**Kick-off: outdoor panelboard with main breaker**

Contractors who fit out water works and food plants buy our plug-on branch breakers, then put them in other firms' boards. We want our own: a wall-hung, rainproof panelboard with a main breaker. It divides one 480 V, 60 Hz, three-phase, three-wire feeder of 225 A among up to 42 poles. Plan for 2,000 a year at a factory cost of $1,800. The main breaker is part of the project.

**Must mate with**
- Our branch breakers. Their jaws grip live edges 6 mm thick, one behind another at 31.5 mm, and need 15 mm of free depth. The rearmost edge starts 22 mm from the mounting plane and breaker faces stand at 107 mm. Poles are at 38.1 mm. Brackets need hook slots 26 x 5 in rows 470 mm apart and M5 threads in rows 426 mm apart.
- A copper feeder, 4/0 AWG to 300 kcmil, from above through 2 inch conduit or an M63 gland.
- At least 12 branch conduits below, 3/4 and 1 inch.

**Targets**
- Fault current 30 kA. UL 67, UL 489, and UL 50 type 3R.
- The main carries 225 A, trips at 135%, ignores motor starts up to 1,200 A and trips at once by 2,400 A.
- With the door open, anyone can work the main without a tool, with 80 N at most, and touch nothing live.
- A fitter changes a branch breaker from the front with a screwdriver.
- At most 950 wide, 2,100 high and 350 mm deep, handles included: it hangs between columns in passages.
- The door opens 150 degrees or more.
- At most 165 kg, lifted by hoist.

**Our shop**
We are a sheet-metal and switchgear shop. There is money for moulds and small dies, but none for press tools of cabinet size. The press brake's punches clear no inward return deeper than 30 mm.

## Design

**What the branches and the passage fix**

The branch breakers settle the heart of the board: three flat live edges, one behind another. My first choice is how to arrange 42 poles. Two columns of 21 sharing the same conductors, one on each edge, take 21 x 38.1 = 800 mm. A single column takes 1,600 mm and would make the cabinet about 2,690 mm high, against 2,100 allowed. The main can stand above the stack or beside it. Beside it, its 152 mm would widen the board from 839 to about 990 mm, and the limit is 950. So the main goes on top, near the feeder's entry, and current runs straight down.

The box becomes 813 x 1,854 x 267 mm. The interior is a separate unit on a 540 mm wide steel pan. That leaves about 134 mm at each side for branch wiring, and 234 mm between the lug shield and the roof for bending the feeder.

**The stack under fault**

Each bar is 64 x 6 copper. The jaws need 15 mm at each edge and get 16; the middle 32 mm carries insulators and bolts. At a bolt hole 41 x 6 = 246 mm2 remains, so 225 A gives 0.9 A/mm2. Heat doesn't size the bars. Aluminium would carry the current too, but it oxidises where jaws scrape it, so I take tinned copper.

The fault does matter. With a peak of 2.1 x 30 = 63 kA, neighbouring bars push with 2e-7 x 63,000² / 0.0315 = 25 kN a metre. Seven M8 bolts at 114.3 mm take 2.9 kN each, through steel channels front and back. Glass-filled polyester insulators (BMC) nest through the holes in the bars, so no bolt sees a bare phase. The bars lie 25.5 mm apart, against the standard's 25.4. A fin between them lengthens the surface path to about 77 mm at the sides and 55 at the ends, where 50.8 is needed.

Above the stack, three straps feed the bars. Separate bolts would hide two joints behind the front bar, or need the joints staggered in height. I use one M12 bolt through all three, with two disc springs that hold about 6.3 kN. On a 50 mm pad with a 23 mm hole that is 4 MPa, and a fitter retightens it from the front. The price is that loosening it opens all three phases. One offset strap serves the rear bar and, turned over, the front one.

**The main breaker**

An electronic trip would need current transformers, a circuit board and a release magnet. A bimetal and a magnet in each pole do the job with stamped pieces, so I choose those.

The breaker plugs onto the straps with floating copper jaws and is held by four screws. Behind the jaws, current passes through a 14 x 5 mm neck of phosphor bronze. At about 150 micro-ohm it makes 225² x 0.00015 = 7.6 W and warms the bimetal. I estimate a rise of 65 K at 225 A, and the trip needs 98 K. Heat goes with the square of current, so it trips at √(98/65) = 1.23 times the rating. For short circuits a steel yoke round the neck pulls an armature on the common trip bar, at an estimated 1,500 to 2,100 A.

Either way the bar lets go a hook that holds a cradle, and two springs throw all three poles open, even if a hand holds the handle. The same springs snap the contacts shut through a toggle, so the hand can't close them slowly. The gap is 28 mm at the middle of the tips. At high fault currents the line strap's reversed loop blows the arms open before the latch acts, and drives each arc into eight steel plates. Gas leaves upward through a shield that also covers the lugs, which stay live with the main off.

**Rain, lifting and hands**

The box is its own frame: 2 mm galvanised sheet, folded, seam welded and powder coated. Box and door hold nearly 80 kg of sheet, and stainless would eat too much of the $1,800. The front edge turns in all round to seat the gasket, with a return of 28 mm because our punches clear 30.

The door presses 10 mm foam down to 7. At about 10 kPa, 5.25 m of strip 16 mm wide pushes back with 840 N. The hinges take half and three cams about 140 N each. Six lift-off hinges sit outside the box wall, so the door can fold right back. A roller on the sill carries the shut door, and a hood covers its top edge.

For the hoist, two M10 eyes replace plugs in the roof. At 165 kg each pulls 810 N, 24.5 mm from the side wall. The 2 mm roof alone, 90 mm wide, would see 330 MPa. A welded 4 mm angle brings that to 83 MPa.

Behind the door, steel plates cover everything but the breaker spaces, and fillers close those. The main has a hinged cover with two captive knurled screws. An inner plate behind it leaves only the breaker's face, two steel stand-offs and the joint's clear hood within reach. To change a branch breaker, the fitter takes out two side-trim screws and two side-plate screws.

**Making and assembling it**

At 2,000 boards, cabinet sheets are laser cut or turret punched, then folded, with no press tools of their own. Small pieces repeat: 24,000 jaw fingers and 48,000 arc plates a year pay for dies. Insulators and breaker case are compression moulded in BMC, which asks for draft and one clear parting. Fillers and joint hood are injection moulded. Hinges, latches, lock, friction hinges, disc springs and fasteners are bought.

Box and door are welded and riveted bare, then coated. The bus stack and joint are built layer by layer on the pan. The breaker is assembled and each pole calibrated under current through slots in the shut case. It is plugged on, and the barriers, fillers, plates and cover follow. The interior goes onto four studs in the box; trims and door come last.

**Check against the brief**

- Envelope: met. 839 wide over hood and hinges, 1,889 high, 313 deep over the lock handle.
- Mass: estimated at 135 to 150 kg, to be weighed.
- Branch interfaces and 42 poles: met, with 16 mm of free edge.
- Feeder: met, by a 63.3 mm hole, lugs bored 17 mm and 270 mm from lug to roof, where 300 kcmil needs 254 to bend. Branch outlets: met, with 14 knockouts.
- Door: met. It opens 180 degrees with the handle still clear of the wall.
- Carrying 225 A, the 135% trip, 1,200 A hold and 2,400 A trip: to be tested; the estimates lie inside, but at 1,200 A that covers only the magnet. The neck then makes 1,200² x 0.00015 = 216 W, and how many seconds a warm bimetal stands that must be worked out against the motors' starting times.
- Handle: estimated at 67 N to switch on, to be tested. No tool is needed: met.
- Nothing live to touch: met as the board leaves us, with every branch space closed. An instruction to fill open spaces won't stop a hand, so twelve fillers three spaces wide and six of one space (12 x 3 + 6 = 42) are screwed in at the factory. Where a two-pole breaker takes the place of a wide filler, a narrow one closes the gap. With the breakers one against the next from the top, a side needs at most two narrow fillers, and it has three. This holds only while every space has a breaker or a filler; the board must not be energised otherwise.
- Branch breaker change by screwdriver: met, four screws besides its own.
- 30 kA, UL 67, UL 489 and type 3R: to be tested. Only a type test can prove the breaker.
- Cost: not costed; pieces, moulds and hours must be added up against $1,800 before release. Galvanised sheet, the shared strap and the thermal-magnetic trip serve it.

Two more weaknesses stay open. The bimetals aren't compensated, so hot air lowers the trip current: in air 98 - 65 = 33 K warmer than at calibration, the main trips at 225 A. I still have to work out how hot the shut cabinet gets in the sun; if it gets that hot, the trip bar needs a compensating bimetal. And 0.1 mm of spare distance between bars means the insulators' heights must not come out low: their drawing must allow at most 0.1 mm under 25.5, and the moulder has to confirm that he can hold it.

design.py (build123d, millimetres) builds the pieces and their assembly, and ends with product, the parts list, where each made piece names the folder of its shop programs. Its other words: bodies: what moves as one, the first standing still; joins: how the copies of a body hold; joints: a tree, each at 0 in the pose drawn; after: joints that move first; stops: copies that meet at the end of a range; loops: pins that close a linkage; couples: gears, screws, belts and cables; followers: pushed along until they touch; springs: their two ends; order: each copy with the way it comes from, and how far; show: about six seconds of the product at work; stands: false if it is held, hung or bolted down; mounted: what a wall, door or bench holds; yearly: how many are made in a year; spec: the ratings, loads, sizes and flows of such a product; tools: tool points with their payload; harnesses: wires and cables with their ends, holds and runs, cut to length. Part 1 of 5:

FILE: design.py
"""Plug-on distribution panelboard, 225 A, 480 V, three-wire, 42 poles, in a rainproof cabinet.

Pieces lie on their backs: X across, Y up the cabinet, Z toward the front.
Heights (_Z) count from the box's underside, depths (_Y) from its rim.
"""
from math import asin, atan2, copysign, cos, degrees, radians, sqrt, tan

from build123d import *


# ---- Stock
SHEET = 2
THIN = 1.5
BEND = 2 * SHEET  # outside radius
THIN_BEND = 2 * THIN
LAMINATE = 1.5
FILM = 0.5
DRAFT = 1
SEAM = 0.3
TAPPED = 5  # M5
CLEAR, CLEAR_M6, CLEAR_M8 = 5.5, 6.6, 9
SCREW_EDGE = 8  # from a screw to the end of its tab
STUD_HOLE = 8  # passes an M6 weld stud's flange
CASE_PILOT = 3.5  # for 4.2 tapping screws in polyester
CASE_CLEAR = 4.5
RIVET_HOLE = 4.2
SMALL_RIVET_HOLE = 3.1
CLINCH_HOLE, SMALL_CLINCH_HOLE = 6.4, 5.4  # M5, M4
KNURL, PIN_LEAD = 0.1, 0.4  # a knurl's teeth over the pin's diameter; the chamfer at its other end
STUD_FLANGE = 1
WASHER_T = 1.6  # M6 and M8
FLANGE_NUT_H = 6
NUTS = {5: (8, 4.7), 6: (10, 5.2), 8: (13, 6.8), 12: (18, 10.8), 22: (27, 5)}  # across flats, high

# ---- Box
BOX_W, BOX_H, BOX_D = 813, 1854, 267
MID_Z = BOX_H / 2
RIM, SILL = 25, 28  # the frame's face at the sides and top, and at the bottom
JAMB = 28  # the frame turns in all round; 32 would foul a gooseneck punch
BACK_LAP = 20  # the back is seam welded to a flange on each side
CAM_SLOT, CAM_SLOT_Y = (84, 12), 8  # in the left jamb; the cams bear on its front edge
WALL_HOLES, WALL_HOLE = (660, 1700), 11  # for M10 anchors with sealing washers
HOOD_W, HOOD_H, HOOD_FOOT = 834, 28, 38
HOOD_FRONT_Y, HOOD_RISER_Y, HOOD_EAR = -12, 12, (6, 12)  # the ears' undersides slope up beside the box
HUB_HOLE = 63.3  # gland hole M63, also for 2 inch conduit
HUB_Y, HUB_PLATE, HUB_CORNER, HUB_STUDS = 170, 114, 10, 86
HUB_SEAL, HUB_STOP, HUB_CLEAR = (100, 6), (21, 8.4, 4), 7  # a foam ring; a thick washer on each stud centres it and stops the squeeze at a third
RAIL_Y, RAIL_X, RAIL_LEG, RAIL_L = 61, 353, 40, 1796
RAIL_RIVET_Y, RAIL_RIVETS, RAIL_RIVET_HOLE = 88, (-760, -580, 580, 760), 5  # above and below the middle
RAIL_SEAT = 16  # embossed under the side trims' screws
LIFT_X, LIFT_Y, LIFT_HOLE, LIFT_SEAL = 380, 165, 10.5, (20, 10.5, 2)  # M10 eye bolts take the place of two plugs
LIFT_T, LIFT_W, LIFT_LEGS = 4, 90, (48, 70)  # an angle leads each eye's pull into the side wall
DRAIN_X, DRAIN_Y, DRAIN = 385, 250, 4
KNOCKOUT_ROWS = ((120, 28.2), (200, 34.9))  # depth and diameter: the branch circuits leave by 3/4 and 1 inch conduit, UL 50
KNOCKOUTS, KNOCKOUT_PITCH, KNOCKOUT_H, KNOCKOUT_SLIT, KNOCKOUT_TIE = 7, 100, 1.6, 0.1, 3
KNOCKOUT_XS = [(k - KNOCKOUTS // 2) * KNOCKOUT_PITCH for k in range(KNOCKOUTS)]

# ---- Trims
TRIM_SCREW_X, TRIM_HOLE = 371, 6.5
END_SCREWS, SIDE_SCREW = (585, 880), 464  # above and below the middle
TRIM_OPEN_W, TRIM_OPEN_H = 556, 1092
END_TRIM_W, END_TRIM_H = 762, 373
SIDE_TRIM_W, SIDE_TRIM_H = 123, 1136
TRIM_RETURN_Y = 71

# ---- Door
DOOR_ANGLE = 80
DOOR_MOST = 205
DOOR_W, DOOR_H, DOOR_D = 826, 1885, 19
DOOR_DROP = 7  # below the box
DOOR_Z = DOOR_H / 2 - DOOR_DROP
DOOR_Y = -7  # inside face, shut
GASKET_W, GASKET_T = 16, 10
GASKET_X, GASKET_LOW_Z, GASKET_TOP_Z = 396, 14, 1849
RETAINER_LEG, RETAINER_H = 13, -DOOR_Y  # the clips land on the rim and limit the squeeze
CLIPS = [(25, GASKET_TOP_Z, 0), (-GASKET_X, 1452, -90), (-GASKET_X, 388, -90), (178, GASKET_LOW_Z, 180), (-172, GASKET_LOW_Z, 180)]
CLIP_W, CLIP_LEG, CLIP_T = 16, 11, 1
HINGE_L, KNUCKLE, HINGE_PIN, LEAF = 90, 9, 5, 2
HINGE_X, HINGE_Y = DOOR_W / 2 + KNUCKLE / 2, 15
HINGE_ZS = [160 + 317.5 * k for k in range(6)]
HINGE_RIVETS, HINGE_REACH, LEAF_W, PIN_PROUD = (12, 33), 13.5, 19.5, 10
LATCH_X, LOCK_Z, LATCH_PITCH = -353, 940, 640
LATCH_ZS = (LOCK_Z + LATCH_PITCH, LOCK_Z - LATCH_PITCH)
GRIP = CAM_SLOT_Y - DOOR_Y  # from the door's inside face to where the cams bear
LATCH_BARREL, LATCH_FLATS, LATCH_L, SPINDLE, SQUARE, SQUARE_L = 22, 20, 19, 14, 8, 2.8
LATCH_BEZEL, LATCH_HEAD, LATCH_SLOT = (24, 28, 5), (18, 4), 2  # outside the door
CAM_T, CAM_L, CAM_W, CAM_TAIL, CAM_CORNER = 3, 46, 19, 11, 4
CAM_BENDS, CAM_RAMP = (15, 23, 35), 5  # cranked toward the door; then the tip turns up and leads it into the slot
CAM_SCREW, CAM_THREAD, CAM_WASHER = 6, 11, (14, 6.4, 1.5)
LOCK_SLANT, LOCK_SCREWS, LOCK_BARREL, LOCK_CAM_W, LOCK_LIP = 37, 46, 19, 28, (5, 3)
LOCK_RAMP_AT, LOCK_RAMP_SLANT, LOCK_RAMP = (CAM_L, -7), 33, 11  # the leading corner turns up along a slanting line: it draws the door in by 3 over 25 degrees
ESCUTCHEON, LOCK_THREAD, LOCK_HUB, LOCK_LEVER, KEYWAY = (68, 28, 9), 7.5, (20, 28), (100, 15, 8), (8, 2, 4)  # outside the door
ROLLER_D, ROLLER_W, ROLLER_RISE, ROLLER_GAP, ROLLER_EDGE = 32, 13, 18, 14, 1
ROLLER_Z = SILL + ROLLER_D / 2  # it runs onto the sill and carries the shut door
ROLLER_PIN, ROLLER_PIN_L, ROLLER_KNURL, ROLLER_BORE = 6, 20, 3, 6.2
FORK_W, FORK_H, FORK_FOOT, FORK_CORNER, PLUG_WELD_X, PLUG_WELD = 30, 27, 31, 8, 19, 5  # the roller's brackets
DOOR_STUDS = [(35, 1360), (-25, 1360)]
CARD, CARD_AT = (272, 216), (187, 1388)
POUCH, POUCH_AT, POUCH_MOUTH = (152, 144), (-74, 1528), (300, 8)  # the mouth's radius and dip

# ---- Interior; sizes toward the front count from the pan's face
PAN_Y, PAN_W, PAN_T = 250, 540, 2.5
PAN_LOW_Z, PAN_TOP_Z = 335, 1600
PAN_D = BOX_D - SHEET - PAN_Y
PAN_STUDS = [(x, z) for z in (PAN_LOW_Z + 20, PAN_TOP_Z - 20) for x in (-235, 235)]
PAN_SPACER, PAN_HOLE = 16, 10
PAN_EYES, PAN_EYE_Z, PAN_EYE = 340, PAN_TOP_Z - 22, 20  # hooks lift the interior into the box
COLLAR = 1.5  # drawn behind each thread
POLE, POLES = 38.1, 21  # the plug-on breakers' pitch, and spaces a side
BUS_Z, SPACE = 810, 802
LEDGE_Z, HEAD_Z = BUS_Z - SPACE / 2, BUS_Z + SPACE / 2
BRACKET_HOLE_X, HOOK_SLOT_X = 213, 235
HOOK_SLOT, LEVER_SLOT, LEVER_PITCH = (26, 5), (4, 13), 9
SPARE_HOLES = [(-132, 1078, 5), (161, 1107, 4), (174, 1029, 7), (178, 994, 4)]
FRONT = 176  # cover and ledge
BARRIER_W, LEDGE_LIP, FOOT = 569, 28, 46
FOOT_XS = (105, 200)
FOOT_SCREW_XS, FOOT_SCREW = (-180, -125, 125, 180), 37
STRIP_W, STRIP_FRONT, STRIP_D = 157, 129, 21
PLATE_X, PLATE_FRONT = 183, 112
TAB, TAB_SCREW = 20, 12
TAB_SCREWS, TAB_HEAD = [(s * 66, STRIP_FRONT - TAB_SCREW) for s in (-1, 1)], 12  # their heads pass through the insulating sheets and bear on steel
BARRIER_WINDOW = (58, 117)  # half its width, and its height: 26 from the bars
EAR_XS, EAR_LOW, EAR_SCREW = (287, 305), 140, (296, 13)  # under the side trims, the barriers' ears take the side plates' screws from the front
COVER_W, COVER_LOW_Z, COVER_TOP_Z = 552, 1207, 1471
COVER_FLANGE, COVER_HEEL = 10, 14  # its side flanges stop short of the hinges
FRONT_SCREW_X, COVER_SCREW_Z, LEDGE_SCREW_Z = 263, 1462, 389
STANDOFF_X, STANDOFF_W, STANDOFF_T, STANDOFF_SCREW_XS = 248, 18, 3, (212, 232)
BOND_AT = (174, 1226)
BOND_FOOT_AT, PAN_BOND_AT = (-40, 158), (-150, 347)  # the cover's bond runs along its hinge line
RING = (1.5, 12, 7.5, 25, 11)  # DIN 46234 for M6 and 25 mm2: thickness, eye, bore, reach, barrel
FLAP_X, FLAP_L, FLAP_LEAF, FLAP_KNUCKLE, FLAP_T, FLAP_PIN = 225, 76, 16, 6, 1, 4  # the cover's friction hinges hold 3 N m against its 2.3
FLAP_SCREWS, FLAP_SCREW = 50, 10.5  # apart, and from the pin
FLAP_SCREW_XS = [s * FLAP_X + dx * FLAP_SCREWS / 2 for s in (-1, 1) for dx in (-1, 1)]
CAPTIVE_HEAD, CAPTIVE_L, CAPTIVE_BUSH, CAPTIVE_HOLE = (11, 4), 10, (9, 2.5), 7  # the cover's screws stay in their bushes; undone, they stand out as its grips
MAINS_PLATE, MAINS_PLATE_ZS, MAINS_PLATE_WALLS = 110, (1219, 1530), (62, 76)  # the dead front behind the cover: its height, ends, side and top flanges
MAINS_PLATE_CUTS, STANDOFF_WINDOW = ((84, 1336), (66, 1521)), (34, 22)  # half width and upper end, round the joint hood and before the breaker
POSTS, POST_FLATS, POST_THREAD = [(x, z) for z in (1285, 1495) for x in (-150, 150)], 8, 8
FLAP_Z, FLAP_FRONT = HEAD_Z - FLAP_KNUCKLE / 2, FRONT - THIN - FLAP_KNUCKLE / 2
FACE = 107  # fillers and breakers
FILLER_WALL, FILLER_LEAN, FILLER_XS = 3, 6, (30, 62, 196, 232)  # tongue, flanges, leg, foot
FILLER_RIB, FILLER_PEG, FILLER_PEG_X = (2.4, 12), 4.6, 226  # its pegs sit in the pan's hook slots
FILLERS = [(s, BUS_Z + 3 * k * POLE) for k in range(-3, 3) for s in (-1, 1)]
NARROW_FILLERS = [(s, BUS_Z + k * POLE) for k in (8, 9, 10) for s in (-1, 1)]  # the first breakers take their places; they then close what two-pole breakers leave
GROUND_AT, GROUND_BAR, GROUND_FIXING, GROUND_WAYS, GROUND_PITCH = (-50, 200), (230, 16, 18), 200, 16, 11
GROUND_FIXING_XS = [GROUND_AT[0] + s * GROUND_FIXING / 2 for s in (-1, 1)]
GROUND_WAY, GROUND_WAY_XS = 7, [(k - (GROUND_WAYS - 1) / 2) * GROUND_PITCH for k in range(GROUND_WAYS)]  # bore and its height; places

# ---- Bus stack; branch jaws grip bars 6 thick at 31.5
BAR_W, BAR_T, BAR_PITCH, BAR_BACK, BAR_HOLE = 64, 6, 31.5, 22, 23
BAR_BACKS = [BAR_BACK + k * BAR_PITCH for k in range(3)]
BAR_GAP = BAR_PITCH - BAR_T
STACK_L, RIB_L, RIB_X, RIB_W, FIN_W, FIN_T = 798, 768, 14, 4, 84, 4
BAR_LOW, BAR_END_SLOT = 394, (84, 16)  # the bars run 13 past the last pole's middle; a slot in the pan keeps their ends 26 from earth
REAR_W, REAR_WEB, KEY_X, KEY_PAD, KEY_H = 104, 10, 44, (14, POLE - 7), 3
BOSS, SPIGOT, NEST, SLEEVE, PLAY = 30, 22, 6, 12, 0.4
BOLTS, BOLT_PITCH, BOLT_HOLE = 7, 3 * POLE, 8.5
BOLT_ZS = [BUS_Z + (k - BOLTS // 2) * BOLT_PITCH for k in range(BOLTS)]
STACK_TOP = 109
FRONT_WEB = FACE - FILLER_WALL - BAR_BACKS[2] - BAR_T  # the fillers' tongues lie on it
CLAMP_W, CLAMP_H, CLAMP_L = 44, 12, 740
STACK_WASHER = (18, 8.4, 2)  # conical, pressed flat: it keeps the stack tight as it warms and cools

# ---- Feed joint
JOINT_Z, JOINT_D, JOINT_BOSS, JOINT_T, JOINT_SLEEVE = 1263, 96, 50, 8, 16
JOINT_FIN, JOINT_HOLE, JOINT_NECK = 3, 12.5, 8
BAR_TOP, BAR_CROP, BAR_EDGE = JOINT_Z - BUS_Z + JOINT_BOSS / 2, 13, 2
STRAP_W, STRAP_T, STRAP_RISER, STRAP_L, STRAP_CORNER = 25, 5, 44, 78, 12
SPACER_T = BAR_GAP - JOINT_T - STRAP_T
DISC, DISC_H = (40, 20.4, 2.25), 2.5  # the disc spring, DIN 2093 A 40, and its height under 6300 N
JOINT_WASHER, SLEEVE_GAPS = (35, 13, 5), (3, 1.5)  # the sleeve hangs in the front insulator, clear of the bolt's neck and of the washer
SEAT_W, SEAT_L, SEAT_TONGUE = 50, 44, 16
SEAT_TOP = BAR_BACK - JOINT_T - DISC_H
JOINT_TOP = BAR_BACK + 3 * BAR_PITCH
FEED_GAP, FEED_CORNER = 5, 3  # from the bars to the feed sheet
FEED_SHEET_W, FEED_SHEET_H, FEED_RIVETS = 190, 140, [(-88, 24), (88, 24)]
GUARD_W, GUARD_H, GUARD_WALL, GUARD_FOOT, GUARD_YS = 166, 146, 2.5, 18, (-48, 72)
GUARD_SCREWS = [(x, y) for x in (-93, 93) for y in (-20, 40)]

# ---- Main breaker; pairs are (up from its jaw end, forward from the pan)
# Case
MAIN_Z = 1321
MAIN_W, MAIN_L, PARTING, FLOOR, CEILING, CASE_CORNER = 152, 264, 62, 12, 103, 3
PHASE, CHAMBER, END_WALL = 50.8, 42, 4.5
PHASES = (-PHASE, 0, PHASE)
PARTITIONS = (-PHASE / 2, PHASE / 2)
ARC_WALL, ARM_SLOT, ARM_SILL = (160, 165), 9, 18  # a cross wall parts the arc chambers from the mechanism; the arms pass through it
WELL, WELL_ENDS, PEDESTAL = 6, (156, 103, 156), 46  # the floor is sunk under shunts and arms, pole by pole, but not under the load straps
BAFFLE, BAFFLE_RUNS = (3, 5), ((33, 65), (81, 95), (121, 151), (169, 231))  # tongue and groove in each partition keep the poles' gases apart
CASE_SCREWS = [(x, y) for y in (22, 160, 240) for x in PARTITIONS]  # M5 with nuts: 20 bar in the arc chambers put 3.5 kN on each of the four round them
CASE_SEAT, CASE_BORE, CASE_BOSS, CASE_POCKET = PARTING + 10, 9.5, 16, (8.3, 40)  # the pocket for a nut: across flats at its floor, deep
KEY_HOLE = 11  # over each lug's screw
RATING_PANEL, RATING_AT = (120, 26, 0.8), 215
MAIN_FEET, MAIN_FOOT = [(x, y) for y in (50, 210) for x in (-86, 86)], 6
FOOT_PAD, FOOT_PAD_X = (22, 24), 84
CHUTE_RIB, LUG_RIB, LUG_POCKET = (7, 4), (8, 3), (10.6, 7.5)
JAW_GUIDE, JAW_GUIDE_YS, JAW_GUIDE_LOW = (12.4, 19.5), (37, 41), 55  # ribs of the cover keep the fingers in line
COVER_PILOT_L = 12
BACK_SEAT, BACK_WASHER = 8, (9, 4.3, 1)  # the screws from behind lie on conical washers, which keep them tight under heat and shock
SEAL_AT, SEAL, SEAL_RECESS = 152, (145, 300, 0.8), 1  # the sheet over their heads runs on under the lug shield
LUG_SHIELD_YS = (232, MAIN_L + 1.3, 297)  # its lap on the cover, its mouth, its end
LUG_SHIELD_WALL, LUG_SHIELD_GAP, LUG_SHIELD_SCREWS = 3, 1.5, [(x, 253) for x in PARTITIONS]
SHIELD_TONGUE = (3, 4)  # its partitions reach into grooves of the case's
CABLE_HOLE, VENT_SLIT, VENT_SLIT_AT, VENT_SLITS, VENT_SLIT_PITCH = 23, (7, 42), 79, 3, 12

# Current path
# Four loose fingers a pole bridge blade and load strap on two ridges each. They stand 3.1 open for the 5 blade and follow it by 0.8 either way.
# Each leaf is bent 0.9 further than it sits, and presses each ridge with 40 N.
JAW_W, JAW_T, JAW_END, JAW_RIVET, RIVET_PAIR, JAW_HOLE = 11.5, 2.5, 42, 26.5, 12, 3.3
JAW_RIDGE, JAW_FLAT, JAW_RISE, JAW_LIPS, JAW_FLARE = 14, 7.5, 0.75, (7.5, 5), 20  # from the rivet to a ridge and to the end of the raised middle
JAW_LEAF, LEAF_FLAT, LEAF_RISE = 0.6, 4.5, 1.8
JAW_SET = 5.8  # degrees by which each end of the leaf is bent further than it sits
LOAD_START, HEATER, HEATER_W, HEATER_BEND = 22, 54, 14, 2 * STRAP_T  # the load strap is bronze CuSn6: its neck has 150 micro-ohm and warms the bimetal
LOAD_FOOT_W, LOAD_FOOT_YS, LOAD_SCREW_YS = 34, (7, 21), (14, 36)  # the second screw holds the heater against the jaws' push
SHUNT_XS, SHUNT_SLANT, SHUNT_L = (12.5, 11.5), 38, 79  # at the strap and at the arm; each rope hangs in a slack bow, and all six resist with under 0.5 N m
SHUNT_PAD, SHUNT_RISE, SADDLE = (30, 18, 6), 8, 6  # the pad straddles the arm's tail; the ropes end over the arm's edge
LINE_START, LINE_END, LINE_SCREW, CONTACT, TIP = 168, 261, 232, 192, (8, 12, 2.5)
TONGUE_YS, TONGUE_W, LOOP_SLOT, LOOP_LEG = (175, 215.5), 14, 4, 7  # the line strap's legs feed the tongue from its root, so its current runs against the arm's
RUNNER_YS, RUNNER_T, RUNNER_SCREW_YS = (199, 221), 4, (203.5, TONGUE_YS[1])
LUG_AT, LUG, LUG_BORE, LUG_BORE_AT, LUG_SEAT = 248, (28, 26, 45), 17, 20, 3.5  # takes 4/0 AWG to 300 kcmil
LUG_THREAD, LUG_BOLT, LUG_WASHER = 16, (CLEAR_M6, 11), (10, 6.4, 0.7)  # the wire screw; hole and seat for the M6 fixing screw
CHUTE_AT, CHUTE_YS, CHUTE_W, PLATE_TAB = 204, (166.5, 222), 36.6, 16  # the plates' middle; the cheeks line the whole arc chamber
PLATE_PITCH, PLATE_L = 6.5, 32
ARC_PLATES = [24 + PLATE_PITCH * k for k in range(8)]
ARC_NOTCH = [(-8, -18), (8, -18), (6, 0), (0, 8), (-6, 0)]  # draws the arc in
SCREEN_T, VENT = 4, (28, 3.5)  # a slot behind each gap of the plates, 860 mm2 a pole
ARM_T, ARM_H, ARM_TAIL = 6, 12, 35
OPENING, WIPE = 22, 4  # play and give take 1.5 degrees of the wipe, tolerances 1 either way; each contact then presses with 24 to 27 N
ARM_LIFT = 15  # from about 7 kA the current blows a shut arm open by so many degrees, 17 at the tip, and the loop's field drives the arc into the plates
CONTACT_SPRING_AT, CONTACT_SPRING = 38, (10, 1.6, 23.5)  # outside, wire, fitted length

# Toggle mechanism; pins, horn, nose and catch are greased with molybdenum disulphide paste
# At a friction of 0.24 the knee snaps shut 13 degrees short of on, and the springs give 1.15 times what contacts, shunts and friction ask.
# It snaps open 12 degrees before the reset pin meets the cradle. The hand needs 67 N for on, 31 N for off and 27 N to reset.
# Tripped, the handle leaves on by 10 to 12 degrees. The springs pull the knee toward off from 20 degrees, and the reset begins at 28: the contacts stay open.
PIN, PIN_HOLE, PIN_SEAT = 4, 4.1, 3.97  # running and pressed
FRAME_PIN, FRAME_PIN_HOLE, FRAME_PIN_SEAT = 5, 5.1, 4.97
SHAFT_AT, SHAFT = Vector(108, 40), 18
SHAFT_COLLAR, COLLAR_PLAY = (22, 3), 0.7  # a collar outside each partition keeps the tips in line
BAR_PIN, BAR_PIN_HOLE, BAR_PIN_KNURL = 5, 5.1, 4  # the crossbar's pins
ARM_PIVOT, CRANK = Vector(18, -12), Vector(19, 6)  # from the crossbar's axis, contacts shut
CARRIER_W, CARRIER_YS, CARRIER_ZS = 16, (-9.5, 46.5), (-18, 20)
CARRIER_BEVELS = [((-10.5, 3), (-4, 9.5), (2, 9.5), (8, 7), (16, 13), (28, 13), (31, 21), (-10.5, 21)), ((24, -19), (47.5, -19), (47.5, -9))]
CRADLE_AT, TOGGLE_LEAN = Vector(142, 93), 6  # the cradle's places are those it has when latched
CRADLE_BELLY, CRADLE_NAPE = [(105, 67), (99, 77), (99, 87), (106, 93), (124, 93), (135, 87)], (106, 106.5)
CRADLE_BOSSES, CRADLE_BOSS = [(148, 87), (148, 95.5), (119.5, 124.5)], 5.5
CRADLE_T, PAST_CENTRE, KICKER_REACH = 3, 0.5, 16
BEAK_R, BEAK_ARC, BEAK_T = 53, (30, 52), 4  # the beak's flank, from its nose down, keeps the tripped latch aside
HORN_LEAN, HORN_ENDS, HORN_T = 38, (-13, 4), 6.5  # the face that the reset pin pushes, from where that lies at the handle's stop
RESET = 1.2  # degrees by which the handle, at its stop, holds the cradle below its latch
ARM_REST = ARM_PIVOT.Y + ARM_H / 2 + (ARM_PIVOT.X - CARRIER_YS[0]) * tan(radians(WIPE))  # the roof of an arm's slot, which the open arm's tail meets
CONTACT_SEAT = ARM_REST + CONTACT_SPRING[2] - (CONTACT_SPRING_AT - CONTACT_SPRING[0] / 2 - CARRIER_YS[0]) * tan(radians(WIPE))
UPPER_LINK, LOWER_LINK, LINK_W, LINK_X = 36, 34, 10, 1.7
LINK_SLOT, LINK_FLOOR = (CRADLE_T / 2 + 0.45, CRANK.X - 7.5, CRANK.X + 8), CRANK.Y - LINK_W / 2 - 0.5  # half its width, and its ends; its floor parts link from arm
LINK_PIN, LINK_PIN_HOLE, KNEE_PIN_L, KNEE_END = 5, 5.1, 28, 3.9  # the collars of toggle pin and knee pin hold the upper links apart
HANDLE_AT, THROW, KNOB_LEAN = Vector(118, 77), 24, 15  # the throw's middle leans downward, so that a finger gets over the knob at on
ANCHOR_R, RESET_R, YOKE_SPREAD = 62, 44, 18
YOKE_W, YOKE_L, YOKE_TOP, YOKE_EYE, YOKE_ROOT, YOKE_SHOULDER = 34.8, 48, 67, 11, (5, -2), 58
PIVOT_HEAD, PIVOT_L, PIVOT_LEAD = (8, 0.7), 3.7, 0.3
TOGGLE_PIN_L = 2 * (LINK_X + SHEET + PIVOT_LEAD)
SHIELD_R, SHIELD_T, SHIELD_W, SHIELD_ARC = 72, 2.5, 27, 55
KNOB_W, KNOB_T, KNOB_R, KNOB_TAPER, HANDLE_FOOT, HANDLE_PILOT = 20, 13, 95, 2, 24, 16
HANDLE_PEG, HANDLE_PEGS = 4, [(0, -8), (0, 8)]  # they keep the handle from turning on its screw
WINDOW_W, WINDOW_YS = 38, (46, 151)
BEZEL, BEZEL_W, BEZEL_R = (64, 162, 3), 40, SHIELD_R + SHIELD_T + 0.5  # its flange, and the inside of its drum
BEZEL_SCREWS = [(x, y) for x in PARTITIONS for y in (-75, 75)]
FRAME_W, FRAME_SCREWS = 39.2, (114, 134)
FRAME_OUTLINE = [(106, 10), (142, 10), (142, 60), (149, 72), (149, 100), (134, 100), (124, 85), (110, 85), (100, 65), (87, 65), (87, 51), (115, 51), (120, 46),
                 (120, 32), (106, 24)]
BUFFER_REACH, BUFFER = 41, 8  # it stops the crossbar's middle carrier this far from the axis
TOGGLE_SPRING_X, TOGGLE_SPRING = 9.8, (12, 2.3)  # outside, wire; each pulls 215 N at the snap, which bends its loops with 1100 MPa
RUNNER_SCREWS = [(x, y) for x in PHASES for y in RUNNER_SCREW_YS]
STRAP_SCREWS = [(x, LINE_SCREW) for x in PHASES]
LOAD_SCREWS = [(x, y) for x in PHASES for y in LOAD_SCREW_YS]
BACK_SCREWS = RUNNER_SCREWS + STRAP_SCREWS + LOAD_SCREWS + [(0, y) for y in FRAME_SCREWS]

# Trip unit
# The cradle lifts the latch hook with 200 N on a face that throws it aside up to a friction of 0.45; its tail lies on the catch with 45 to 55 N.
# At frictions of 0.1 to 0.24, 90 to 170 N mm start the trip bar. The latch spring gives twice what it takes to get the tail back past the catch.
# Short circuit: over its gap of 3 a magnet turns the bar at 1500 to 2100 A, 7 to 9 times the rating.
# Overload: a bimetal bends 0.023 a kelvin; gap 0.5, overlap 1.24, give 0.45 and play 0.1 ask 98 K, which 1.2 times the rating brings.
# At the rating a heater makes 8 W and its bimetal rises 65 K; at 1.35 times it, 15 W and 115 to 140 K, with new or worn contacts.
# The catch's overlap is set by shifting the frame in the play of its screws. Each pole is then calibrated under current, with the case shut.
PAWL_AT, PAWL_HUB, PAWL_UNDER, PAWL_LIP, PAWL_TAIL = Vector(94, 58), 5.5, 7, 5, 3  # the latch hook
NOSE_SLANT, NOSE_L, NOSE_OVERLAP = 20, 3, 1.5
CATCH_OVERLAP, PAWL_LIFT, PAWL_SWING = 0.8, 3, 17  # unloaded, the hook lifts its tail by three degrees, and the catch slips under it
TRIP_BAR_AT, TRIP_BAR, PADDLE_T, PADDLE_W = Vector(73, PARTING), 8, 6, 12
PADDLE_TOP = 18.5
ADJUSTER, ADJUSTER_GAP, ADJUSTER_L = 14, 0.5, 16  # from the trip bar's axis; to the paddle when cold
ADJUSTER_HOLE, KEY_SLOT, KEY_SEAL = 4.2, (4, 17), (120, 20, 0.25)  # for its clinch nut; the key's way through the cover's end, and the strip stuck over it
BLADE_YS, PADDLE_ROOT, ARMATURE_RIVET = (-5, -1), -4.4, -19  # the armature's paddle, from the trip bar's axis
CATCH, CATCH_R = (22, 16), 9  # its edge lies this far under the trip bar's axis
BIMETAL, BIMETAL_LOW, BIMETAL_RIVETS = (HEATER_W, 55, 1.2), 27, (32, 39.5)  # 21 millionths a kelvin
MAGNET_W, MAGNET_H, MAGNET_D, MAGNET_LOW = 28, 12, 11, 37
LEVER_W, LEVER_T, LEVER_L = 8, 5, 18
TRIP_SPRING_AT, TRIP_SPRING, TRIP_FREE = (PHASE, 81), (6, 0.6, 20), 27  # outside, wire, fitted length
PAWL_SPRING_AT, PAWL_SPRING, PAWL_FREE = (0, 81), (5, 0.6, 16), 22
SPRING_POCKET = 9
BUTTON_AT, BUTTON, BUTTON_COLLAR, BUTTON_GUIDE, BUTTON_PROUD = (PHASE, 87), 6, (8.5, 2), 85, 3.5  # push to trip
BUTTON_BOSS = (16, 12, 2)
TOGGLE_FREE, CONTACT_FREE = 55.5, 27.5  # the springs' free lengths; the first pulls

UP = (Align.CENTER, Align.CENTER, Align.MIN)
DOWN = (Align.CENTER, Align.CENTER, Align.MAX)


def turned(v, angle):
    return v.rotate(Axis.Z, angle)


def slant(a, b):
    return degrees(atan2(b.Y - a.Y, b.X - a.X))


def knee_between(top, foot, reach=UPPER_LINK):
    """Where the toggle's links meet, folded toward the trip unit."""
    apart = (foot - top).length
    along = (reach**2 - LOWER_LINK**2 + apart**2) / (2 * apart)
    return top + turned(Vector(along, -sqrt(reach**2 - along**2)), slant(top, foot))


def swung(point, about, angle):
    return about + turned(point - about, angle)


def on_beak(r, below):
    """A point of the cradle's beak, so many degrees under the level of its pivot."""
    return CRADLE_AT + turned(Vector(-r, 0), below)


def button_height(angle):
    """The middle of the trip button's round end, as it lies on the trip bar's lever."""
    slope = radians(angle + DRAFT / 2)
    return TRIP_BAR_AT.Y + (LEVER_T + BUTTON) / 2 / cos(slope) - (BUTTON_AT[1] - TRIP_BAR_AT.X) * tan(slope)


# The breaker is drawn off, with the handle at its stop, where the reset pin holds the cradle down; as the handle leaves, the cradle rises by RESET onto the latch.
CRANK_AT = SHAFT_AT + turned(CRANK, OPENING)
ARM_AT = SHAFT_AT + turned(ARM_PIVOT, OPENING)
BUFFER_AT = SHAFT_AT + turned(Vector(BUFFER_REACH, CARRIER_ZS[1] + BUFFER / 2), OPENING)
ARM_REACH = CONTACT - SHAFT_AT.X - ARM_PIVOT.X
TOGGLE_AT = SHAFT_AT + CRANK + turned(Vector(0, UPPER_LINK + LOWER_LINK), TOGGLE_LEAN)
TOGGLE_OFF = swung(TOGGLE_AT, CRADLE_AT, RESET)
KNEE_AT = knee_between(TOGGLE_OFF, CRANK_AT)
YOKE_PINS = [turned(Vector(0, ANCHOR_R), -YOKE_SPREAD), turned(Vector(0, RESET_R), YOKE_SPREAD)]  # one holds the springs, one relatches the cradle
ANCHOR_AT, RESET_AT = (HANDLE_AT + turned(pin, KNOB_LEAN + THROW) for pin in YOKE_PINS)
HORN_AT = swung(RESET_AT, CRADLE_AT, -RESET) - turned(Vector(PIN / 2, 0), HORN_LEAN)
LOOP = (PIN + TOGGLE_SPRING[1]) / 2  # from a pin's axis to the wire that hooks round it
TOGGLE_FITTED = (ANCHOR_AT - KNEE_AT).length + 2 * LOOP
# Switched on, the upper links lie just past dead centre against the cradle's kicker pin; tripped, both have swung up as one.
LINK_ON = slant(TOGGLE_AT, SHAFT_AT + CRANK) + PAST_CENTRE
TOGGLE_THROW = LINK_ON - slant(TOGGLE_OFF, KNEE_AT) + RESET
KICKER_AT = TOGGLE_AT + turned(Vector(KICKER_REACH, (LINK_W + PIN) / 2), LINK_ON)
KNEE_ON = TOGGLE_AT + turned(Vector(UPPER_LINK, 0), LINK_ON)
TRIP = RESET + slant(KNEE_ON, CRADLE_AT) - slant(knee_between(CRADLE_AT, CRANK_AT, (KNEE_ON - CRADLE_AT).length), CRADLE_AT)
# Latched, the hook's lip lies on the cradle's nose; unloaded, its crown leans on the throat above the nose.
NOSE_AT, NOSE_WAY = on_beak(BEAK_R, BEAK_ARC[0]), turned(Vector(1, 0), NOSE_SLANT)
LIP_AT = NOSE_AT + NOSE_WAY * NOSE_OVERLAP
CROWN_AT = LIP_AT + turned(NOSE_WAY, 90) * PAWL_LIP
THROAT_AT = swung(swung(CROWN_AT, PAWL_AT, -PAWL_LIFT), CRADLE_AT, -RESET)
TAIL_AT = TRIP_BAR_AT + (BLADE_YS[1] + SHEET - CATCH_OVERLAP, -CATCH_R)
# The trip bar turns until its armatures lie on the magnets.
ARMATURE_TOE = Vector(SHEET - BLADE_YS[0], TRIP_BAR_AT.Y - MAGNET_LOW)
RELEASE = degrees(asin((TRIP_BAR_AT.X - HEATER + SHEET - MAGNET_D) / ARMATURE_TOE.length) - atan2(ARMATURE_TOE.X, ARMATURE_TOE.Y))
BUTTON_TIP = button_height(0)
BUTTON_TRAVEL = BUTTON_TIP - button_height(RELEASE)
TRIP_SEAT = TRIP_BAR_AT.Y - LEVER_T / 2 - TRIP_SPRING[2] + (TRIP_SPRING_AT[1] - TRIP_SPRING[0] / 2 - TRIP_BAR_AT.X) * tan(radians(DRAFT / 2))
PAWL_SEAT = PAWL_AT.Y - PAWL_UNDER / cos(radians(PAWL_LIFT)) - PAWL_SPRING[2] + (PAWL_AT.X - PAWL_SPRING_AT[1] - PAWL_SPRING[0] / 2) * tan(radians(PAWL_LIFT))


def folded(points, t, r=None):
    """Section of a folded sheet: one face runs through the points, the metal lies to their left."""
    path = [Vector(p) for p in points]
    lefts = [turned((b - a).normalized(), 90) for a, b in zip(path, path[1:])]
    pairs = list(zip([lefts[0], *lefts], [*lefts, lefts[-1]]))
    other = [p + (m + n) * (t / (1 + m.dot(n))) for p, (m, n) in zip(path, pairs)]
    with BuildSketch() as section:
        Polygon(*[(p.X, p.Y) for p in path + other[::-1]], align=None)
        for p, q, (m, n) in list(zip(path, other, pairs))[1:-1]:
            outer, inner = (p, q) if m.cross(n).Z > 0 else (q, p)
            fillet(section.vertices().sort_by_distance(inner)[0], r or t)
            fillet(section.vertices().sort_by_distance(outer)[0], (r or t) + t)
    return section.sketch


def span(x0, x1, y0, y1):
    """A rectangle between its edges."""
    with BuildSketch() as patch:
        with Locations(((x0 + x1) / 2, (y0 + y1) / 2)):
            Rectangle(abs(x1 - x0), abs(y1 - y0))
    return patch.sketch


def spots(places, d):
    with BuildSketch() as circles:
        with Locations(*places):
            Circle(d / 2)
    return circles.sketch


def pair(apart, y):
    return [(-apart / 2, y), (apart / 2, y)]


def tube(outside, bore, length):
    with BuildPart() as part:
        with BuildSketch():
            Circle(outside / 2)
            Circle(bore / 2, mode=Mode.SUBTRACT)
        extrude(amount=length)
    return part.part


def knurled_pin(d, length, knurl):
    """It goes in by its plain end; the straight knurl at the other bites into the first wall."""
    with BuildPart() as pin:
        Cylinder(d / 2, length, align=UP)
        chamfer(pin.edges().sort_by(Axis.Z)[0], PIN_LEAD)
        with Locations((0, 0, length)):
            Cylinder((d + KNURL) / 2, knurl, align=DOWN)
    return pin.part


# ======== Box
def make_back():
    with BuildPart() as back:
        with BuildSketch():
            Rectangle(BOX_W - 2 * BEND, BOX_H - 2 * SHEET)
            with GridLocations(*WALL_HOLES, 2, 2):
                Circle(WALL_HOLE / 2, mode=Mode.SUBTRACT)
        extrude(amount=SHEET)
    return back.part


def side_wall():
    """The right-hand one: flange for the back, wall, rim and jamb."""
    section = [(-BACK_LAP, SHEET), (0, SHEET), (0, BOX_D), (-RIM, BOX_D), (-RIM, BOX_D - JAMB)]
    with BuildPart() as wall:
        extrude(Plane.XZ * folded(section, SHEET), MID_Z - SHEET, both=True)
        for end, rim in ((1, RIM), (-1, SILL)):  # notches for the rims of roof and floor, with ears that close the corners
            edge, shoulder = end * MID_Z, end * (MID_Z - rim - SEAM)
            extrude(Plane.XY.offset(BOX_D) * span(-RIM, 0, shoulder, edge), -BEND, mode=Mode.SUBTRACT)
            extrude(Plane.XY.offset(BOX_D) * span(-RIM, -BEND, shoulder, edge), -JAMB, mode=Mode.SUBTRACT)
            with Locations((-SHEET / 2, edge - end * rim / 2, BOX_D - BEND)):
                Box(SHEET, rim - 2 * BEND, BEND - SHEET, align=UP)
        extrude(Plane.YZ * spots([(y, BOX_D - RAIL_RIVET_Y) for y in RAIL_RIVETS], RAIL_RIVET_HOLE), -SHEET, mode=Mode.SUBTRACT)
    return wall.part


def make_left_side():
    with BuildPart() as side:
        mirror(side_wall(), about=Plane.YZ)
        with BuildSketch(Plane.YZ.offset(RIM)):
            with Locations(*[(z - MID_Z, BOX_D - CAM_SLOT_Y) for z in (*LATCH_ZS, LOCK_Z)]):
                RectangleRounded(*CAM_SLOT, SHEET, align=(Align.CENTER, Align.MAX))
        extrude(amount=-SHEET, mode=Mode.SUBTRACT)
    return side.part


def make_right_side():
    rivets = [(z - dz - MID_Z, BOX_D - HINGE_Y - HINGE_REACH) for z in HINGE_ZS for dz in HINGE_RIVETS]
    with BuildPart() as side:
        add(side_wall())
        extrude(Plane.YZ * spots(rivets, RIVET_HOLE), -SHEET, mode=Mode.SUBTRACT)
    return side.part


def end_wall(rim):
    with BuildPart() as wall:
        extrude(Plane.YZ * folded([(rim, -JAMB), (rim, 0), (0, 0), (0, -BOX_D)], SHEET), BOX_W / 2, both=True)
        with Locations(*[(x, y, -BEND) for x, y in pair(BOX_W, rim)]):  # the return lies between the box's sides
            Box(2 * (SHEET + SEAM), 2 * SHEET, JAMB, align=DOWN, mode=Mode.SUBTRACT)
    return wall.part


def make_floor():
    with BuildPart() as floor:
        add(end_wall(SILL))
        extrude(Plane.XZ * spots(pair(2 * DRAIN_X, -DRAIN_Y), DRAIN), -SHEET, mode=Mode.SUBTRACT)
        for depth, d in KNOCKOUT_ROWS:  # sheared right through but for two ties, about which a screwdriver twists them out; the powder coat seals the cut
            places = [(x, -depth) for x in KNOCKOUT_XS]
            extrude(Plane.XZ * spots(places, d), -SHEET, mode=Mode.SUBTRACT)
            with BuildSketch(Plane.XZ.offset(-KNOCKOUT_H)):
                with Locations(*places):
                    Circle(d / 2 - KNOCKOUT_SLIT)
                    Rectangle(d + KNOCKOUT_SLIT, KNOCKOUT_TIE)
            extrude(amount=-SHEET)
    return floor.part


def make_roof():
    with BuildPart() as roof:
        add(end_wall(RIM))
        extrude(Plane.XZ * spots([(0, -HUB_Y)], HUB_HOLE), SHEET, both=True, mode=Mode.SUBTRACT)
        extrude(Plane.XZ * spots(pair(2 * LIFT_X, -LIFT_Y), LIFT_HOLE), SHEET, both=True, mode=Mode.SUBTRACT)
    return roof.part


def make_lifting_bracket():
    wall, (reach, drop) = BOX_W / 2 - SHEET - LIFT_X, LIFT_LEGS
    with BuildPart() as bracket:
        extrude(Plane.XZ * folded([(wall, -drop), (wall, 0), (wall - reach, 0)], LIFT_T), LIFT_W / 2, both=True)
        Hole(LIFT_HOLE / 2)
    return bracket.part


def make_drip_hood():
    top, foot = HOOD_H - SHEET, (BOX_W - SHEET) / 2
    section = [(top, -HOOD_FRONT_Y), (top, -HOOD_RISER_Y), (0, -HOOD_RISER_Y), (0, -HOOD_RISER_Y - HOOD_FOOT)]
    with BuildPart() as hood:
        extrude(Plane.YZ * folded(section, SHEET), HOOD_W / 2, both=True)
        with BuildSketch():  # the foot is narrower than the box, the riser wider than the door
            Polygon((foot, 0), (HOOD_W / 2, 0), (HOOD_W / 2, HOOD_EAR[1]), (foot, HOOD_EAR[0]), align=None)
            mirror(about=Plane.YZ)
        extrude(amount=BOX_D, both=True, mode=Mode.SUBTRACT)
    return hood.part


def make_trim_rail():
    wall = BOX_W / 2 - SHEET - TRIM_SCREW_X
    pads = [(0, SIDE_SCREW), (0, -SIDE_SCREW)]
    with BuildPart() as rail:
        extrude(Plane.XZ * folded([(wall, -RAIL_LEG), (wall, 0), (RAIL_X - TRIM_SCREW_X, 0)], SHEET), RAIL_L / 2, both=True)
        with Locations(*pads):
            Cone(RAIL_SEAT / 2 + SHEET, RAIL_SEAT / 2, SHEET, align=UP)
            with Locations((0, 0, -SHEET)):
                Cone(RAIL_SEAT / 2 + SHEET, RAIL_SEAT / 2, SHEET, align=UP, mode=Mode.SUBTRACT)
        extrude(Plane.YZ.offset(wall) * spots([(y, RAIL_Y - RAIL_RIVET_Y) for y in RAIL_RIVETS], RAIL_RIVET_HOLE), -SHEET, mode=Mode.SUBTRACT)
        extrude(spots(pads + [(0, s * y) for y in END_SCREWS for s in (-1, 1)], CLINCH_HOLE), SHEET, both=True, mode=Mode.SUBTRACT)
    return rail.part


def make_hub_plate():
    with BuildPart() as plate:
        with BuildSketch():
            RectangleRounded(HUB_PLATE, HUB_PLATE, HUB_CORNER)
            with GridLocations(HUB_STUDS, HUB_STUDS, 2, 2):
                Circle(HUB_CLEAR / 2, mode=Mode.SUBTRACT)
        extrude(amount=SHEET)
    return plate.part


def make_hub_gasket():
    """At its free thickness"""
    return tube(HUB_SEAL[0], HUB_HOLE, HUB_SEAL[1])


def make_ground_bar():
    length, width, height = GROUND_BAR
    with BuildPart() as bar:
        Box(length, width, height, align=UP)
        extrude(spots(pair(GROUND_FIXING, 0), STUD_HOLE), height, mode=Mode.SUBTRACT)
        extrude(Plane.XZ * spots([(x, GROUND_WAY) for x in GROUND_WAY_XS], GROUND_WAY), width, both=True, mode=Mode.SUBTRACT)
        extrude(Plane.XY.offset(GROUND_WAY) * spots([(x, 0) for x in GROUND_WAY_XS], 6), height, mode=Mode.SUBTRACT)  # M6
    return bar.part


# ======== Trims
def make_end_trim():
    depth = TRIM_RETURN_Y - RAIL_Y
    with BuildPart() as trim:
        extrude(span(-END_TRIM_W / 2, END_TRIM_W / 2, BEND + 1, END_TRIM_H), SHEET)
        extrude(Plane.YZ * folded([(END_TRIM_H, SHEET), (0, SHEET), (0, -depth)], SHEET), TRIM_OPEN_W / 2 - 0.5, both=True)
        extrude(spots([p for y in END_SCREWS for p in pair(2 * TRIM_SCREW_X, y - TRIM_OPEN_H / 2)], TRIM_HOLE), SHEET, mode=Mode.SUBTRACT)
    return trim.part


def make_side_trim():
    depth = TRIM_RETURN_Y - RAIL_Y + SHEET
    with BuildPart() as trim:
        extrude(span(0, SIDE_TRIM_W, -SIDE_TRIM_H / 2, SIDE_TRIM_H / 2), SHEET)
        extrude(span(0, BEND + 1, -TRIM_OPEN_H / 2 - SHEET, TRIM_OPEN_H / 2 + SHEET), SHEET, mode=Mode.SUBTRACT)  # bend reliefs
        extrude(Plane.XZ * folded([(SIDE_TRIM_W, SHEET), (0, SHEET), (0, -depth)], SHEET), TRIM_OPEN_H / 2, both=True)
        extrude(spots([(TRIM_SCREW_X - TRIM_OPEN_W / 2, s * SIDE_SCREW) for s in (-1, 1)], TRIM_HOLE), SHEET, mode=Mode.SUBTRACT)
    return trim.part


# ======== Door
def make_door():
    x, y, edge = DOOR_W / 2, DOOR_H / 2, SHEET - DOOR_D
    with BuildPart() as door:
        extrude(Plane.XZ * folded([(x, edge), (x, SHEET), (-x, SHEET), (-x, edge)], SHEET), y - BEND - SEAM, both=True)
        extrude(Plane.YZ * folded([(y, edge), (y, SHEET), (-y, SHEET), (-y, edge)], SHEET), x - BEND - SEAM, both=True)
        with BuildSketch(Plane.XY.offset(edge)):  # the flanges meet edge to edge for the corner welds
            Rectangle(DOOR_W, DOOR_H - 2 * (SHEET + SEAM))
            Rectangle(DOOR_W - 2 * (SHEET + SEAM), DOOR_H)
            Rectangle(DOOR_W - 2 * SHEET, DOOR_H - 2 * SHEET, mode=Mode.SUBTRACT)
        extrude(amount=DOOR_D - BEND - SHEET / 2)
        with BuildSketch():
            with Locations(*[(LATCH_X, z - DOOR_Z) for z in LATCH_ZS]):  # the quarter-turn latch's cut-out, 22.3 with flats at 20.2
                Circle((LATCH_BARREL + 0.3) / 2)
            with Locations((LATCH_X, 0)):
                Rectangle(LATCH_FLATS + 0.2, DOOR_H, mode=Mode.INTERSECT)
            with Locations((LATCH_X, LOCK_Z - DOOR_Z)):
                Circle((LOCK_BARREL + 0.5) / 2)
                with GridLocations(0, LOCK_SCREWS, 1, 2):
                    Circle(CLEAR / 2)
        extrude(amount=SHEET, mode=Mode.SUBTRACT)
        rivets = [(z + dz - DOOR_Z, DOOR_Y - HINGE_Y + HINGE_REACH) for z in HINGE_ZS for dz in HINGE_RIVETS]
        extrude(Plane.YZ.offset(x) * spots(rivets, RIVET_HOLE), -SHEET, mode=Mode.SUBTRACT)
    return door.part


def gasket_strip(length):
    with BuildPart() as strip:
        Box(length, GASKET_W, GASKET_T, align=UP)
    return strip.part


def make_side_gasket():
    return gasket_strip(GASKET_TOP_Z - GASKET_LOW_Z - GASKET_W)


def make_end_gasket():
    return gasket_strip(2 * GASKET_X + GASKET_W)


def make_gasket_retainer():
    with BuildPart() as retainer:
        extrude(Plane.YZ * folded([(0, RETAINER_H), (0, 0), (RETAINER_LEG, 0)], THIN), GASKET_X + GASKET_W / 2, both=True)
    return retainer.part


def make_gasket_clip():
    with BuildPart() as clip:
        extrude(Plane.YZ * folded([(-CLIP_LEG, 0), (0, 0), (0, RETAINER_H)], CLIP_T), CLIP_W / 2, both=True)
    return clip.part


def make_roller_bracket():
    with BuildPart() as bracket:
        extrude(Plane.XZ * folded([(0, FORK_H), (0, 0), (FORK_FOOT, 0)], SHEET), FORK_W / 2, both=True)
        fillet(bracket.edges().filter_by(Axis.X).group_by(Axis.Z)[-1], FORK_CORNER)
        extrude(Plane.YZ * spots([(0, ROLLER_RISE)], ROLLER_PIN), SHEET, mode=Mode.SUBTRACT)
        extrude(spots([(PLUG_WELD_X, 0)], PLUG_WELD), SHEET, mode=Mode.SUBTRACT)
    return bracket.part


def make_sill_roller():
    with BuildPart() as roller:
        Cylinder(ROLLER_D / 2, ROLLER_W)
        chamfer(roller.edges().filter_by(GeomType.CIRCLE), ROLLER_EDGE)
        Hole(ROLLER_BORE / 2)
    return roller.part


def make_roller_pin():
    return knurled_pin(ROLLER_PIN, ROLLER_PIN_L, ROLLER_KNURL)


def make_directory_card():
    with BuildPart() as card:
        Box(*CARD, FILM, align=UP)
    return card.part


def make_card_pouch():
    radius, dip = POUCH_MOUTH
    with BuildPart() as pouch:
        with BuildSketch():
            Rectangle(*POUCH)
            with Locations((0, POUCH[1] / 2 + radius - dip)):
                Circle(radius, mode=Mode.SUBTRACT)
        extrude(amount=FILM)
    return pouch.part


# ---- Bought door fittings
def make_hinge_box_leaf():
    side = BOX_W / 2 - HINGE_X
    with BuildPart() as leaf:
        with BuildSketch():
            add(folded([(side, LEAF_W), (side, KNUCKLE / 2 - LEAF), (0, KNUCKLE / 2 - LEAF)], LEAF, 1))
            Circle(KNUCKLE / 2)
        extrude(amount=-HINGE_L / 2)
        Cylinder(HINGE_PIN / 2, HINGE_L / 2 + PIN_PROUD, align=UP)
        fillet(leaf.edges().sort_by(Axis.Z)[-1], 0.4 * HINGE_PIN)
        extrude(Plane.YZ.offset(side) * spots([(HINGE_REACH, -z) for z in HINGE_RIVETS], RIVET_HOLE), LEAF, mode=Mode.SUBTRACT)
    return leaf.part

def make_hinge_door_leaf():
    with BuildPart() as leaf:
        with BuildSketch():
            add(span(-KNUCKLE / 2, LEAF - KNUCKLE / 2, -LEAF_W, 0))
            Circle(KNUCKLE / 2)
            Circle(HINGE_PIN / 2 + 0.1, mode=Mode.SUBTRACT)
        extrude(amount=HINGE_L / 2)
        extrude(Plane.YZ.offset(-KNUCKLE / 2) * spots([(-HINGE_REACH, z) for z in HINGE_RIVETS], RIVET_HOLE), LEAF, mode=Mode.SUBTRACT)
    return leaf.part


def make_latch_housing():
    (crown, root, high), (head, thick) = LATCH_BEZEL, LATCH_HEAD
    with BuildPart() as housing:
        with BuildSketch(Plane.XY.offset(-SHEET)):
            Circle(LATCH_BARREL / 2)
            Rectangle(LATCH_FLATS, 2 * LATCH_BARREL, mode=Mode.INTERSECT)
        extrude(amount=LATCH_L + SHEET - 0.1)
        with Locations((0, 0, -SHEET - high)):
            Cone(crown / 2, root / 2, high, align=UP)
            Cylinder(head / 2 + 0.1, thick, align=UP, mode=Mode.SUBTRACT)
        Hole(SPINDLE / 2 + 0.05)
    return housing.part


def cam_spindle(start, shoulder):
    """A shaft with a square for the cam, tapped for its screw."""
    with BuildPart() as spindle:
        with Locations((0, 0, shoulder)):
            Cylinder(SPINDLE / 2, shoulder - start, align=DOWN)
            Box(SQUARE, SQUARE, SQUARE_L, align=UP)
            Cylinder(CAM_SCREW / 2, 2 * CAM_THREAD, mode=Mode.SUBTRACT)
    return spindle.part


def make_latch_spindle():
    (head, thick), face = LATCH_HEAD, -SHEET - LATCH_BEZEL[2]
    with BuildPart() as spindle:
        add(cam_spindle(face + thick, LATCH_L))
        with Locations((0, 0, face)):
            Cylinder(head / 2, thick, align=UP)
            Box(LATCH_SLOT, head, LATCH_SLOT, align=UP, mode=Mode.SUBTRACT)
    return spindle.part


def make_latch_cam():
    step, (crank, land, tip) = GRIP - LATCH_L, CAM_BENDS
    section = [(-CAM_L, step + CAM_RAMP), (-tip, step), (-land, step), (-crank, 0), (CAM_TAIL, 0)]
    with BuildPart() as cam:
        extrude(Plane.YZ * folded(section, CAM_T, 1), CAM_W, both=True)
        with BuildSketch() as outline:
            add(span(-CAM_W / 2, CAM_W / 2, CAM_T / 2 - CAM_L, CAM_W / 2))
            fillet(outline.vertices().group_by(Axis.Y)[-1], 2 * CAM_CORNER)
            fillet(outline.vertices().group_by(Axis.Y)[0], CAM_CORNER)
            Rectangle(SQUARE + 0.1, SQUARE + 0.1, mode=Mode.SUBTRACT)
        extrude(amount=LATCH_L, both=True, mode=Mode.INTERSECT)
    return cam.part


def make_lock_escutcheon():
    length, width, high = ESCUTCHEON
    with BuildPart() as plate:
        with BuildSketch(Plane.XY.offset(-SHEET)):
            SlotOverall(length, width, rotation=90)
        extrude(amount=-high)
        fillet(plate.edges().group_by(Axis.Z)[0], high / 3)
        with Locations((0, 0, -SHEET)):
            Cylinder(LOCK_BARREL / 2, GRIP + SHEET - 0.1, align=UP)
            with GridLocations(0, LOCK_SCREWS, 1, 2):
                Cylinder(TAPPED / 2, LOCK_THREAD, align=DOWN, mode=Mode.SUBTRACT)
        Hole(SPINDLE / 2 + 0.05)
    return plate.part


def make_lock_handle():
    (hub, high), (reach, width, thick), neck = LOCK_HUB, LOCK_LEVER, -SHEET - ESCUTCHEON[2]
    with BuildPart() as handle:
        add(cam_spindle(neck, GRIP))
        with BuildSketch(Plane.XY.offset(neck - high + 1)):  # the lever hangs down when locked
            with Locations((0, -reach / 2)):
                SlotOverall(reach, width, rotation=90)
        extrude(amount=thick)
        with Locations((0, 0, neck - high)):
            Cylinder(hub / 2, high, align=UP)  # holds the key cylinder
            Box(*KEYWAY, align=UP, mode=Mode.SUBTRACT)
    return handle.part


def make_lock_cam():
    half, flat, rise = LOCK_CAM_W / 2, LOCK_CAM_W / 2 - LOCK_LIP[0], LOCK_LIP[1]
    fold = Plane(LOCK_RAMP_AT, x_dir=turned(Vector(0, 1), -LOCK_RAMP_SLANT), z_dir=turned(Vector(1, 0), -LOCK_RAMP_SLANT))
    with BuildPart() as cam:
        extrude(fold * folded([(-CAM_L, 0), (0, 0), turned(Vector(LOCK_CAM_W, 0), LOCK_RAMP)], CAM_T, 1), 2 * CAM_L, both=True)
        extrude(span(-CAM_L, 2 * CAM_L, LOCK_RAMP_AT[1] - 1, half), GRIP, mode=Mode.INTERSECT)
        extrude(Plane.YZ * folded([(-half, rise), (-flat, 0), (LOCK_RAMP_AT[1] - 0.5, 0)], CAM_T, 1), 2 * CAM_L, both=True)  # a lip stiffens the trailing edge
        with BuildSketch() as outline:
            add(span(-CAM_TAIL, CAM_L, -half - SEAM, half + SEAM))
            fillet(outline.vertices(), CAM_CORNER)
            Rectangle(SQUARE + 0.1, SQUARE + 0.1, mode=Mode.SUBTRACT)
        extrude(amount=GRIP, mode=Mode.INTERSECT)
    return cam.part


# ======== Pan and dead front
def standoff_places():
    return [(s, z) for z in (COVER_SCREW_Z, LEDGE_SCREW_Z) for s in (-1, 1)]


def pan_screws():
    """Where the barriers and stand-offs are screwed down."""
    return [
        *[(x, z) for z in (LEDGE_Z - FOOT_SCREW, HEAD_Z + FOOT_SCREW) for x in FOOT_SCREW_XS],
        *[(s * x, z) for s, z in standoff_places() for x in STANDOFF_SCREW_XS],
    ]


def pan_threads():
    """Those, the posts', the breaker's and the joint hood's, and a row on each side for branch breakers and fillers."""
    return [
        *pan_screws(), *POSTS,
        *[(x, MAIN_Z + y) for x, y in MAIN_FEET],
        *[(x, JOINT_Z + y) for x, y in GUARD_SCREWS],
        *[p for k in range(1 - POLES, POLES) for p in pair(2 * BRACKET_HOLE_X, BUS_Z + k * POLE / 2)],
    ]


def make_mounting_pan():
    x = PAN_W / 2
    with BuildPart() as pan:
        extrude(Plane.XZ.offset(BUS_Z - PAN_TOP_Z) * folded([(x, -PAN_D), (x, 0), (-x, 0), (-x, -PAN_D)], PAN_T), PAN_TOP_Z - PAN_LOW_Z)
        with BuildSketch():  # for the branch breakers' brackets: hook slots and levering slots
            with GridLocations(2 * HOOK_SLOT_X, POLE, 2, POLES):
                SlotOverall(*HOOK_SLOT)
            with GridLocations(2 * HOOK_SLOT_X, POLE, 2, POLES - 1):
                with GridLocations(LEVER_PITCH, 0, 3, 1):
                    Rectangle(*LEVER_SLOT)
        extrude(amount=-PAN_T, mode=Mode.SUBTRACT)
        extrude(Plane.XY.offset(-PAN_T) * spots([(hole_x, z - BUS_Z) for hole_x, z in pan_threads()], TAPPED + PAN_T), -COLLAR)
        with BuildSketch():
            with GridLocations(0, BOLT_PITCH, 1, BOLTS):
                Rectangle(BOLT_HOLE, BOLT_HOLE)
            with Locations((0, -STACK_L / 2)):
                Rectangle(*BAR_END_SLOT)
            with Locations((0, -BUS_Z)):
                with Locations(*PAN_STUDS):
                    Circle(PAN_HOLE / 2)
                with Locations(*pair(PAN_EYES, PAN_EYE_Z)):
                    Circle(PAN_EYE / 2)
                with Locations(*pan_threads()):
                    Circle(TAPPED / 2)
                with Locations(*pair(SEAT_W - SHEET, JOINT_Z)):
                    Rectangle(SHEET + 0.6, SEAT_TONGUE + 0.5)
                for hole_x, hole_z, d in SPARE_HOLES:
                    with Locations((hole_x, hole_z)):
                        Circle(d / 2)
        extrude(amount=-PAN_T - COLLAR, mode=Mode.SUBTRACT)
    return pan.part


def make_pan_spacer():
    return tube(PAN_SPACER, PAN_HOLE, PAN_D - PAN_T)
